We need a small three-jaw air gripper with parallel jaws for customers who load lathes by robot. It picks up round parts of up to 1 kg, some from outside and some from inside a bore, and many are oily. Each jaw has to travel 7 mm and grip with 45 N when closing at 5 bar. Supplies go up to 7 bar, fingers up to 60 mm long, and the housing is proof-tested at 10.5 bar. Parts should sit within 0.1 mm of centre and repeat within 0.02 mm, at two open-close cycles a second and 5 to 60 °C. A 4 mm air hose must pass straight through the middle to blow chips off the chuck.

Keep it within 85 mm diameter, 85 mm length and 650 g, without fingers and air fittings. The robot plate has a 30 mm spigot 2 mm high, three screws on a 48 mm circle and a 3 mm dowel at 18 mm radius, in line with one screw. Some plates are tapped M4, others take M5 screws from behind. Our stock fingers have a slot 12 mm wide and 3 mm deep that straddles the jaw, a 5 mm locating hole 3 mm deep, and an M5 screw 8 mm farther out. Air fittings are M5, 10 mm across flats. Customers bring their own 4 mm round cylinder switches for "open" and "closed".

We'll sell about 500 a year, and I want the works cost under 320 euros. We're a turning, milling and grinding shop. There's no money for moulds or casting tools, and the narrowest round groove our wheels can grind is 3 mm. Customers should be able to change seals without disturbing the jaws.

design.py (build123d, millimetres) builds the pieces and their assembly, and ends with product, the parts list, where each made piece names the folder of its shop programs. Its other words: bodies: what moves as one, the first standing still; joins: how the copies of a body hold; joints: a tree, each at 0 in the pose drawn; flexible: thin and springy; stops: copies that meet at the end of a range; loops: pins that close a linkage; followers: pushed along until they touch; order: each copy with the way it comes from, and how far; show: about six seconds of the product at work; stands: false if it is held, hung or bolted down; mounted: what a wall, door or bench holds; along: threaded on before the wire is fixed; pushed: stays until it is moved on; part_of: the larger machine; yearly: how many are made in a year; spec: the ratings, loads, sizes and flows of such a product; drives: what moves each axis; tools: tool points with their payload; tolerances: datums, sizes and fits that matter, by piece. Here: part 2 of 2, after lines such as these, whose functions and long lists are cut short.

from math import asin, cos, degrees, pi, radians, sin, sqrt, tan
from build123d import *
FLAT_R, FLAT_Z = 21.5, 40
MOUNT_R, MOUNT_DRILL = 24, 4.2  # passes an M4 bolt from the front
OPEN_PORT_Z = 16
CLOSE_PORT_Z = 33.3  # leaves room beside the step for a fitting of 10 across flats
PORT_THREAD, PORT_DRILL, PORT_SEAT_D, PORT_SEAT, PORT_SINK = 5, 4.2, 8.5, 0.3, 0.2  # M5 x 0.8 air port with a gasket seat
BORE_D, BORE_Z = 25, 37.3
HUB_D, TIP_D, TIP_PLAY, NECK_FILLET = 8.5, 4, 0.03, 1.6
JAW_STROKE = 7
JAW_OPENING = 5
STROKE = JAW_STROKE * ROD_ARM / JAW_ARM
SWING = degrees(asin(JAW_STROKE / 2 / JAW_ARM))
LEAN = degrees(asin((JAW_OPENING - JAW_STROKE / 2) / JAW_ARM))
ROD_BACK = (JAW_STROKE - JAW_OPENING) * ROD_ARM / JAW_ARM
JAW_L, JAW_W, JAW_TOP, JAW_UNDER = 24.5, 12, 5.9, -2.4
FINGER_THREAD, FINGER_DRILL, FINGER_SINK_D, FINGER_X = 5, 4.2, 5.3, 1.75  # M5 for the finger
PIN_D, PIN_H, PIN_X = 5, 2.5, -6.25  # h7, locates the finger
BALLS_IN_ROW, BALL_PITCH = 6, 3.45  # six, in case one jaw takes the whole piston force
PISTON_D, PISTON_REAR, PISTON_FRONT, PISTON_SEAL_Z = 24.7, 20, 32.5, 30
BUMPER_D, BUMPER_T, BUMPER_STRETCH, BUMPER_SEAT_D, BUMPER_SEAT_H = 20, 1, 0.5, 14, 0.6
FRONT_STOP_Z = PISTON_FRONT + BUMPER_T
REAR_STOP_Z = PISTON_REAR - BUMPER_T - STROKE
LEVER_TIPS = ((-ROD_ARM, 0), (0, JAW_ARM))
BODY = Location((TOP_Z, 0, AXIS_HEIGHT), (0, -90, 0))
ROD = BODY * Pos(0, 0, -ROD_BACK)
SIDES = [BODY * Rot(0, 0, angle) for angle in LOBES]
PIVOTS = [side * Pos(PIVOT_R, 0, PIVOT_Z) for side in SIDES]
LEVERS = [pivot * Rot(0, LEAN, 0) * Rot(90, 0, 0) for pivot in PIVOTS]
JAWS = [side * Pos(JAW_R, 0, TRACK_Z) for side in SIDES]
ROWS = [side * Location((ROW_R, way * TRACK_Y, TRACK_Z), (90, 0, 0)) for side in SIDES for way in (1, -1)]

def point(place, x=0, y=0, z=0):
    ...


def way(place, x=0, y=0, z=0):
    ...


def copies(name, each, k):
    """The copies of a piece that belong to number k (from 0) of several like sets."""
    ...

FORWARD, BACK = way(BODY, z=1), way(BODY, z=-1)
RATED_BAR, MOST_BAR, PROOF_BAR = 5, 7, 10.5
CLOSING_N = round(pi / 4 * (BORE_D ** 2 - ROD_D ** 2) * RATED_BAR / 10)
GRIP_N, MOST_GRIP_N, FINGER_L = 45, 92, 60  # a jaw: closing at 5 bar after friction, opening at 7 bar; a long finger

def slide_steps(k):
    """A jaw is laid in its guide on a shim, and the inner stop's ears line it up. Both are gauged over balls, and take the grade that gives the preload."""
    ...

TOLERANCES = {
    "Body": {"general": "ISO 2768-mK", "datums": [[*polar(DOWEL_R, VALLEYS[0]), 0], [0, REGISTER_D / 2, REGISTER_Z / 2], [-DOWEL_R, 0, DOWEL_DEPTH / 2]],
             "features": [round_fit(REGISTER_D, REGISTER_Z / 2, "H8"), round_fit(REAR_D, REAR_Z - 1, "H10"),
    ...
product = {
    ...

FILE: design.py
    "joints": [
        # Piston and rod are also free to turn, which moves nothing
        {"name": "piston", "type": "slide", "on": "body", "moves": "piston", "at": point(ROD, z=PISTON_SEAL_Z), "axis": FORWARD,
         "range": [ROD_BACK - STROKE, ROD_BACK]},
        *[{"name": f"lever {k + 1}", "type": "hinge", "on": "body", "moves": f"lever {k + 1}", "at": point(PIVOTS[k]), "axis": way(SIDES[k], y=1),
           "range": [-SWING - LEAN, SWING - LEAN]} for k in range(3)],
        *[{"name": f"jaw {k + 1}", "type": "slide", "on": "body", "moves": f"jaw {k + 1}", "at": point(JAWS[k]), "axis": way(SIDES[k], x=1),
           "range": [-JAW_OPENING, JAW_STROKE - JAW_OPENING]} for k in range(3)],
        *[{"name": f"row {n + 1}", "type": "slide", "on": "body", "moves": f"row {n + 1}", "at": point(ROWS[n]), "axis": way(ROWS[n], x=1),
           "range": [-JAW_OPENING / 2, (JAW_STROKE - JAW_OPENING) / 2]} for n in range(6)],
    ],
    "followers": [{"joint": f"row {n + 1}", "between": [copies("Ball", BALLS_IN_ROW, n)[0], *copies("Ball stop", 2, n // 2)], "pushed": True}
                  for n in range(6)],
    "loops": [
        *[{"between": ["piston", f"lever {k + 1}"], "type": "slot", "at": point(LEVERS[k], *LEVER_TIPS[0]), "axis": way(SIDES[k], y=1),
           "along": way(SIDES[k], x=1)} for k in range(3)],
        *[{"between": [f"jaw {k + 1}", f"lever {k + 1}"], "type": "slot", "at": point(LEVERS[k], *LEVER_TIPS[1]), "axis": way(SIDES[k], y=1),
           "along": FORWARD} for k in range(3)],
    ],
    # The ranges end where a bumper touches. At full pressure a jaw runs up to 0.4 farther, and has room for it
    "stops": [
        {"joint": "piston", "at": ROD_BACK, "between": ["Bumper-1", "Rod cover-1"]},
        {"joint": "piston", "at": ROD_BACK - STROKE, "between": ["Piston-1", "Bumper-2"]},
    ],
    # Supply: air at 1 to 7 bar from the machine's 5/2 valve; the rear port opens the jaws, the front port closes them.
    # There are no electrics: the user's two switches slide into the grooves and read the piston's magnet.
    # The forces are those of closing; opening gives a sixth more
    "drives": [{"joint": "piston", "by": ["Body-1", "Piston-1"], "rated": CLOSING_N, "peak": round(CLOSING_N * MOST_BAR / RATED_BAR), "speed": 38}],
    "tools": [{"on": "Jaw-1", "at": point(JAWS[0], FINGER_X, 0, JAW_TOP), "payload_kg": 1}],  # the three jaws share it
    "order": [
        *[group for k in range(3) for group in slide_steps(k)],
        {"group": "rod cover", "steps": [
            {"put": ["Rod cover-1"]},
            {"put": ["Rod seal-1"], "from": BACK, "travel": 8},
            {"put": ["Rod cover seal-1"], "from": FORWARD, "travel": 8}]},
        {"group": "rod", "steps": [
            {"put": ["Piston rod-1"]},
            {"put": ["@rod cover"], "from": BACK, "travel": 40}]},
        {"group": "piston", "steps": [
            {"put": ["Piston-1"]},
            {"put": ["Joint seal-1"], "from": FORWARD, "travel": 8},
            {"put": ["Piston seal-1"], "from": FORWARD, "travel": 8},
            {"put": ["Wear ring-1"], "from": BACK, "travel": 10},
            {"put": ["Magnet-1"], "from": BACK, "travel": 10},
            {"put": ["Bumper-1"], "from": FORWARD, "travel": 5}]},
        {"group": "rear cover", "steps": [
            {"put": ["Rear cover-1"]},
            {"put": ["Tail seal-1"], "from": FORWARD, "travel": 10},
            {"put": ["Rear cover seal-1"], "from": FORWARD, "travel": 8},
            {"put": ["Bumper-2"], "from": FORWARD, "travel": 5}]},
        {"put": ["Body-1"]},
        {"put": copies("Guide pin", 3, 0), "from": FORWARD, "travel": 12},
        {"put": ["@rod"], "from": BACK, "travel": 70},
        {"put": ["Front retaining ring-1"], "from": BACK, "travel": 40},
        # A key in the rod's socket holds it while the piston is screwed on. All seals are changed this way too, with levers and slides in place.
        {"put": ["@piston"], "from": BACK, "travel": 35},
        {"put": ["@rear cover"], "from": BACK, "travel": 20},
        {"put": ["Retaining ring-1"], "from": BACK, "travel": 8},
        *[step for k in range(3) for step in (
            {"put": [f"Lever-{k + 1}"], "path": [way(SIDES[k], x=TIP_D), way(BODY, z=25)]},
            {"put": [f"Pivot pin-{k + 1}"], "from": way(SIDES[k], y=-1), "travel": 30})],
        *[step for k in range(3) for step in (
            {"put": [f"@slide {k + 1}"], "from": FORWARD, "travel": 25},
            {"put": copies("Guide screw", 2, k), "from": BACK, "travel": 20},
            {"put": copies("Inner guide screw", 2, k), "from": BACK, "travel": 70})],
        {"put": ["Star plate-1"], "from": FORWARD, "travel": 20},
        {"put": copies("Star plate screw", 3, 0), "from": FORWARD, "travel": 15},
    ],
    "show": [
        {"move": {"piston": ROD_BACK}, "seconds": 0.6},
        {"move": {"piston": ROD_BACK - STROKE}, "seconds": 1.4},
        {"move": {"piston": ROD_BACK}, "seconds": 1.4},
        {"move": {"piston": ROD_BACK - STROKE}, "seconds": 1.4},
        {"move": {"piston": 0}, "seconds": 1.2},
    ],
    "tolerances": TOLERANCES,
    "stands": False,
    "mounted": ["Body-1"],
    "part_of": "robot arm",
    "spec": {
        "grams": 550,
        "celsius": [5, 60],
        "mates": [["Body-1", f"PCD {2 * MOUNT_R}"], ["Body-1", f"M{PORT_THREAD}"], ["Jaw-1", f"M{FINGER_THREAD}"]],
        "work": [{"drive": "piston", "by": "fluid", "out": "jaw 1", "travel": JAW_STROKE, "newtons": 3 * GRIP_N, "rated": CLOSING_N}],
        "loads": [{"in": "Body-1", "bar": PROOF_BAR},
                  *[{"on": f"Jaw-{k + 1}", "newtons": MOST_GRIP_N, "way": way(SIDES[k], x=1), "at": point(JAWS[k], PIN_X, 0, JAW_TOP + FINGER_L)}
                    for k in range(3)]],
        "flows": [{"of": "air", "bar": MOST_BAR, "in": point(BODY, FLAT_R - 1, 0, port), "out": point(BODY, (BUMPER_D + BORE_D) / 4, 0, room), "bore": 1}
                  for port, room in ((OPEN_PORT_Z, REAR_STOP_Z + BUMPER_T / 2), (CLOSE_PORT_Z, FRONT_STOP_Z))],
    },
}
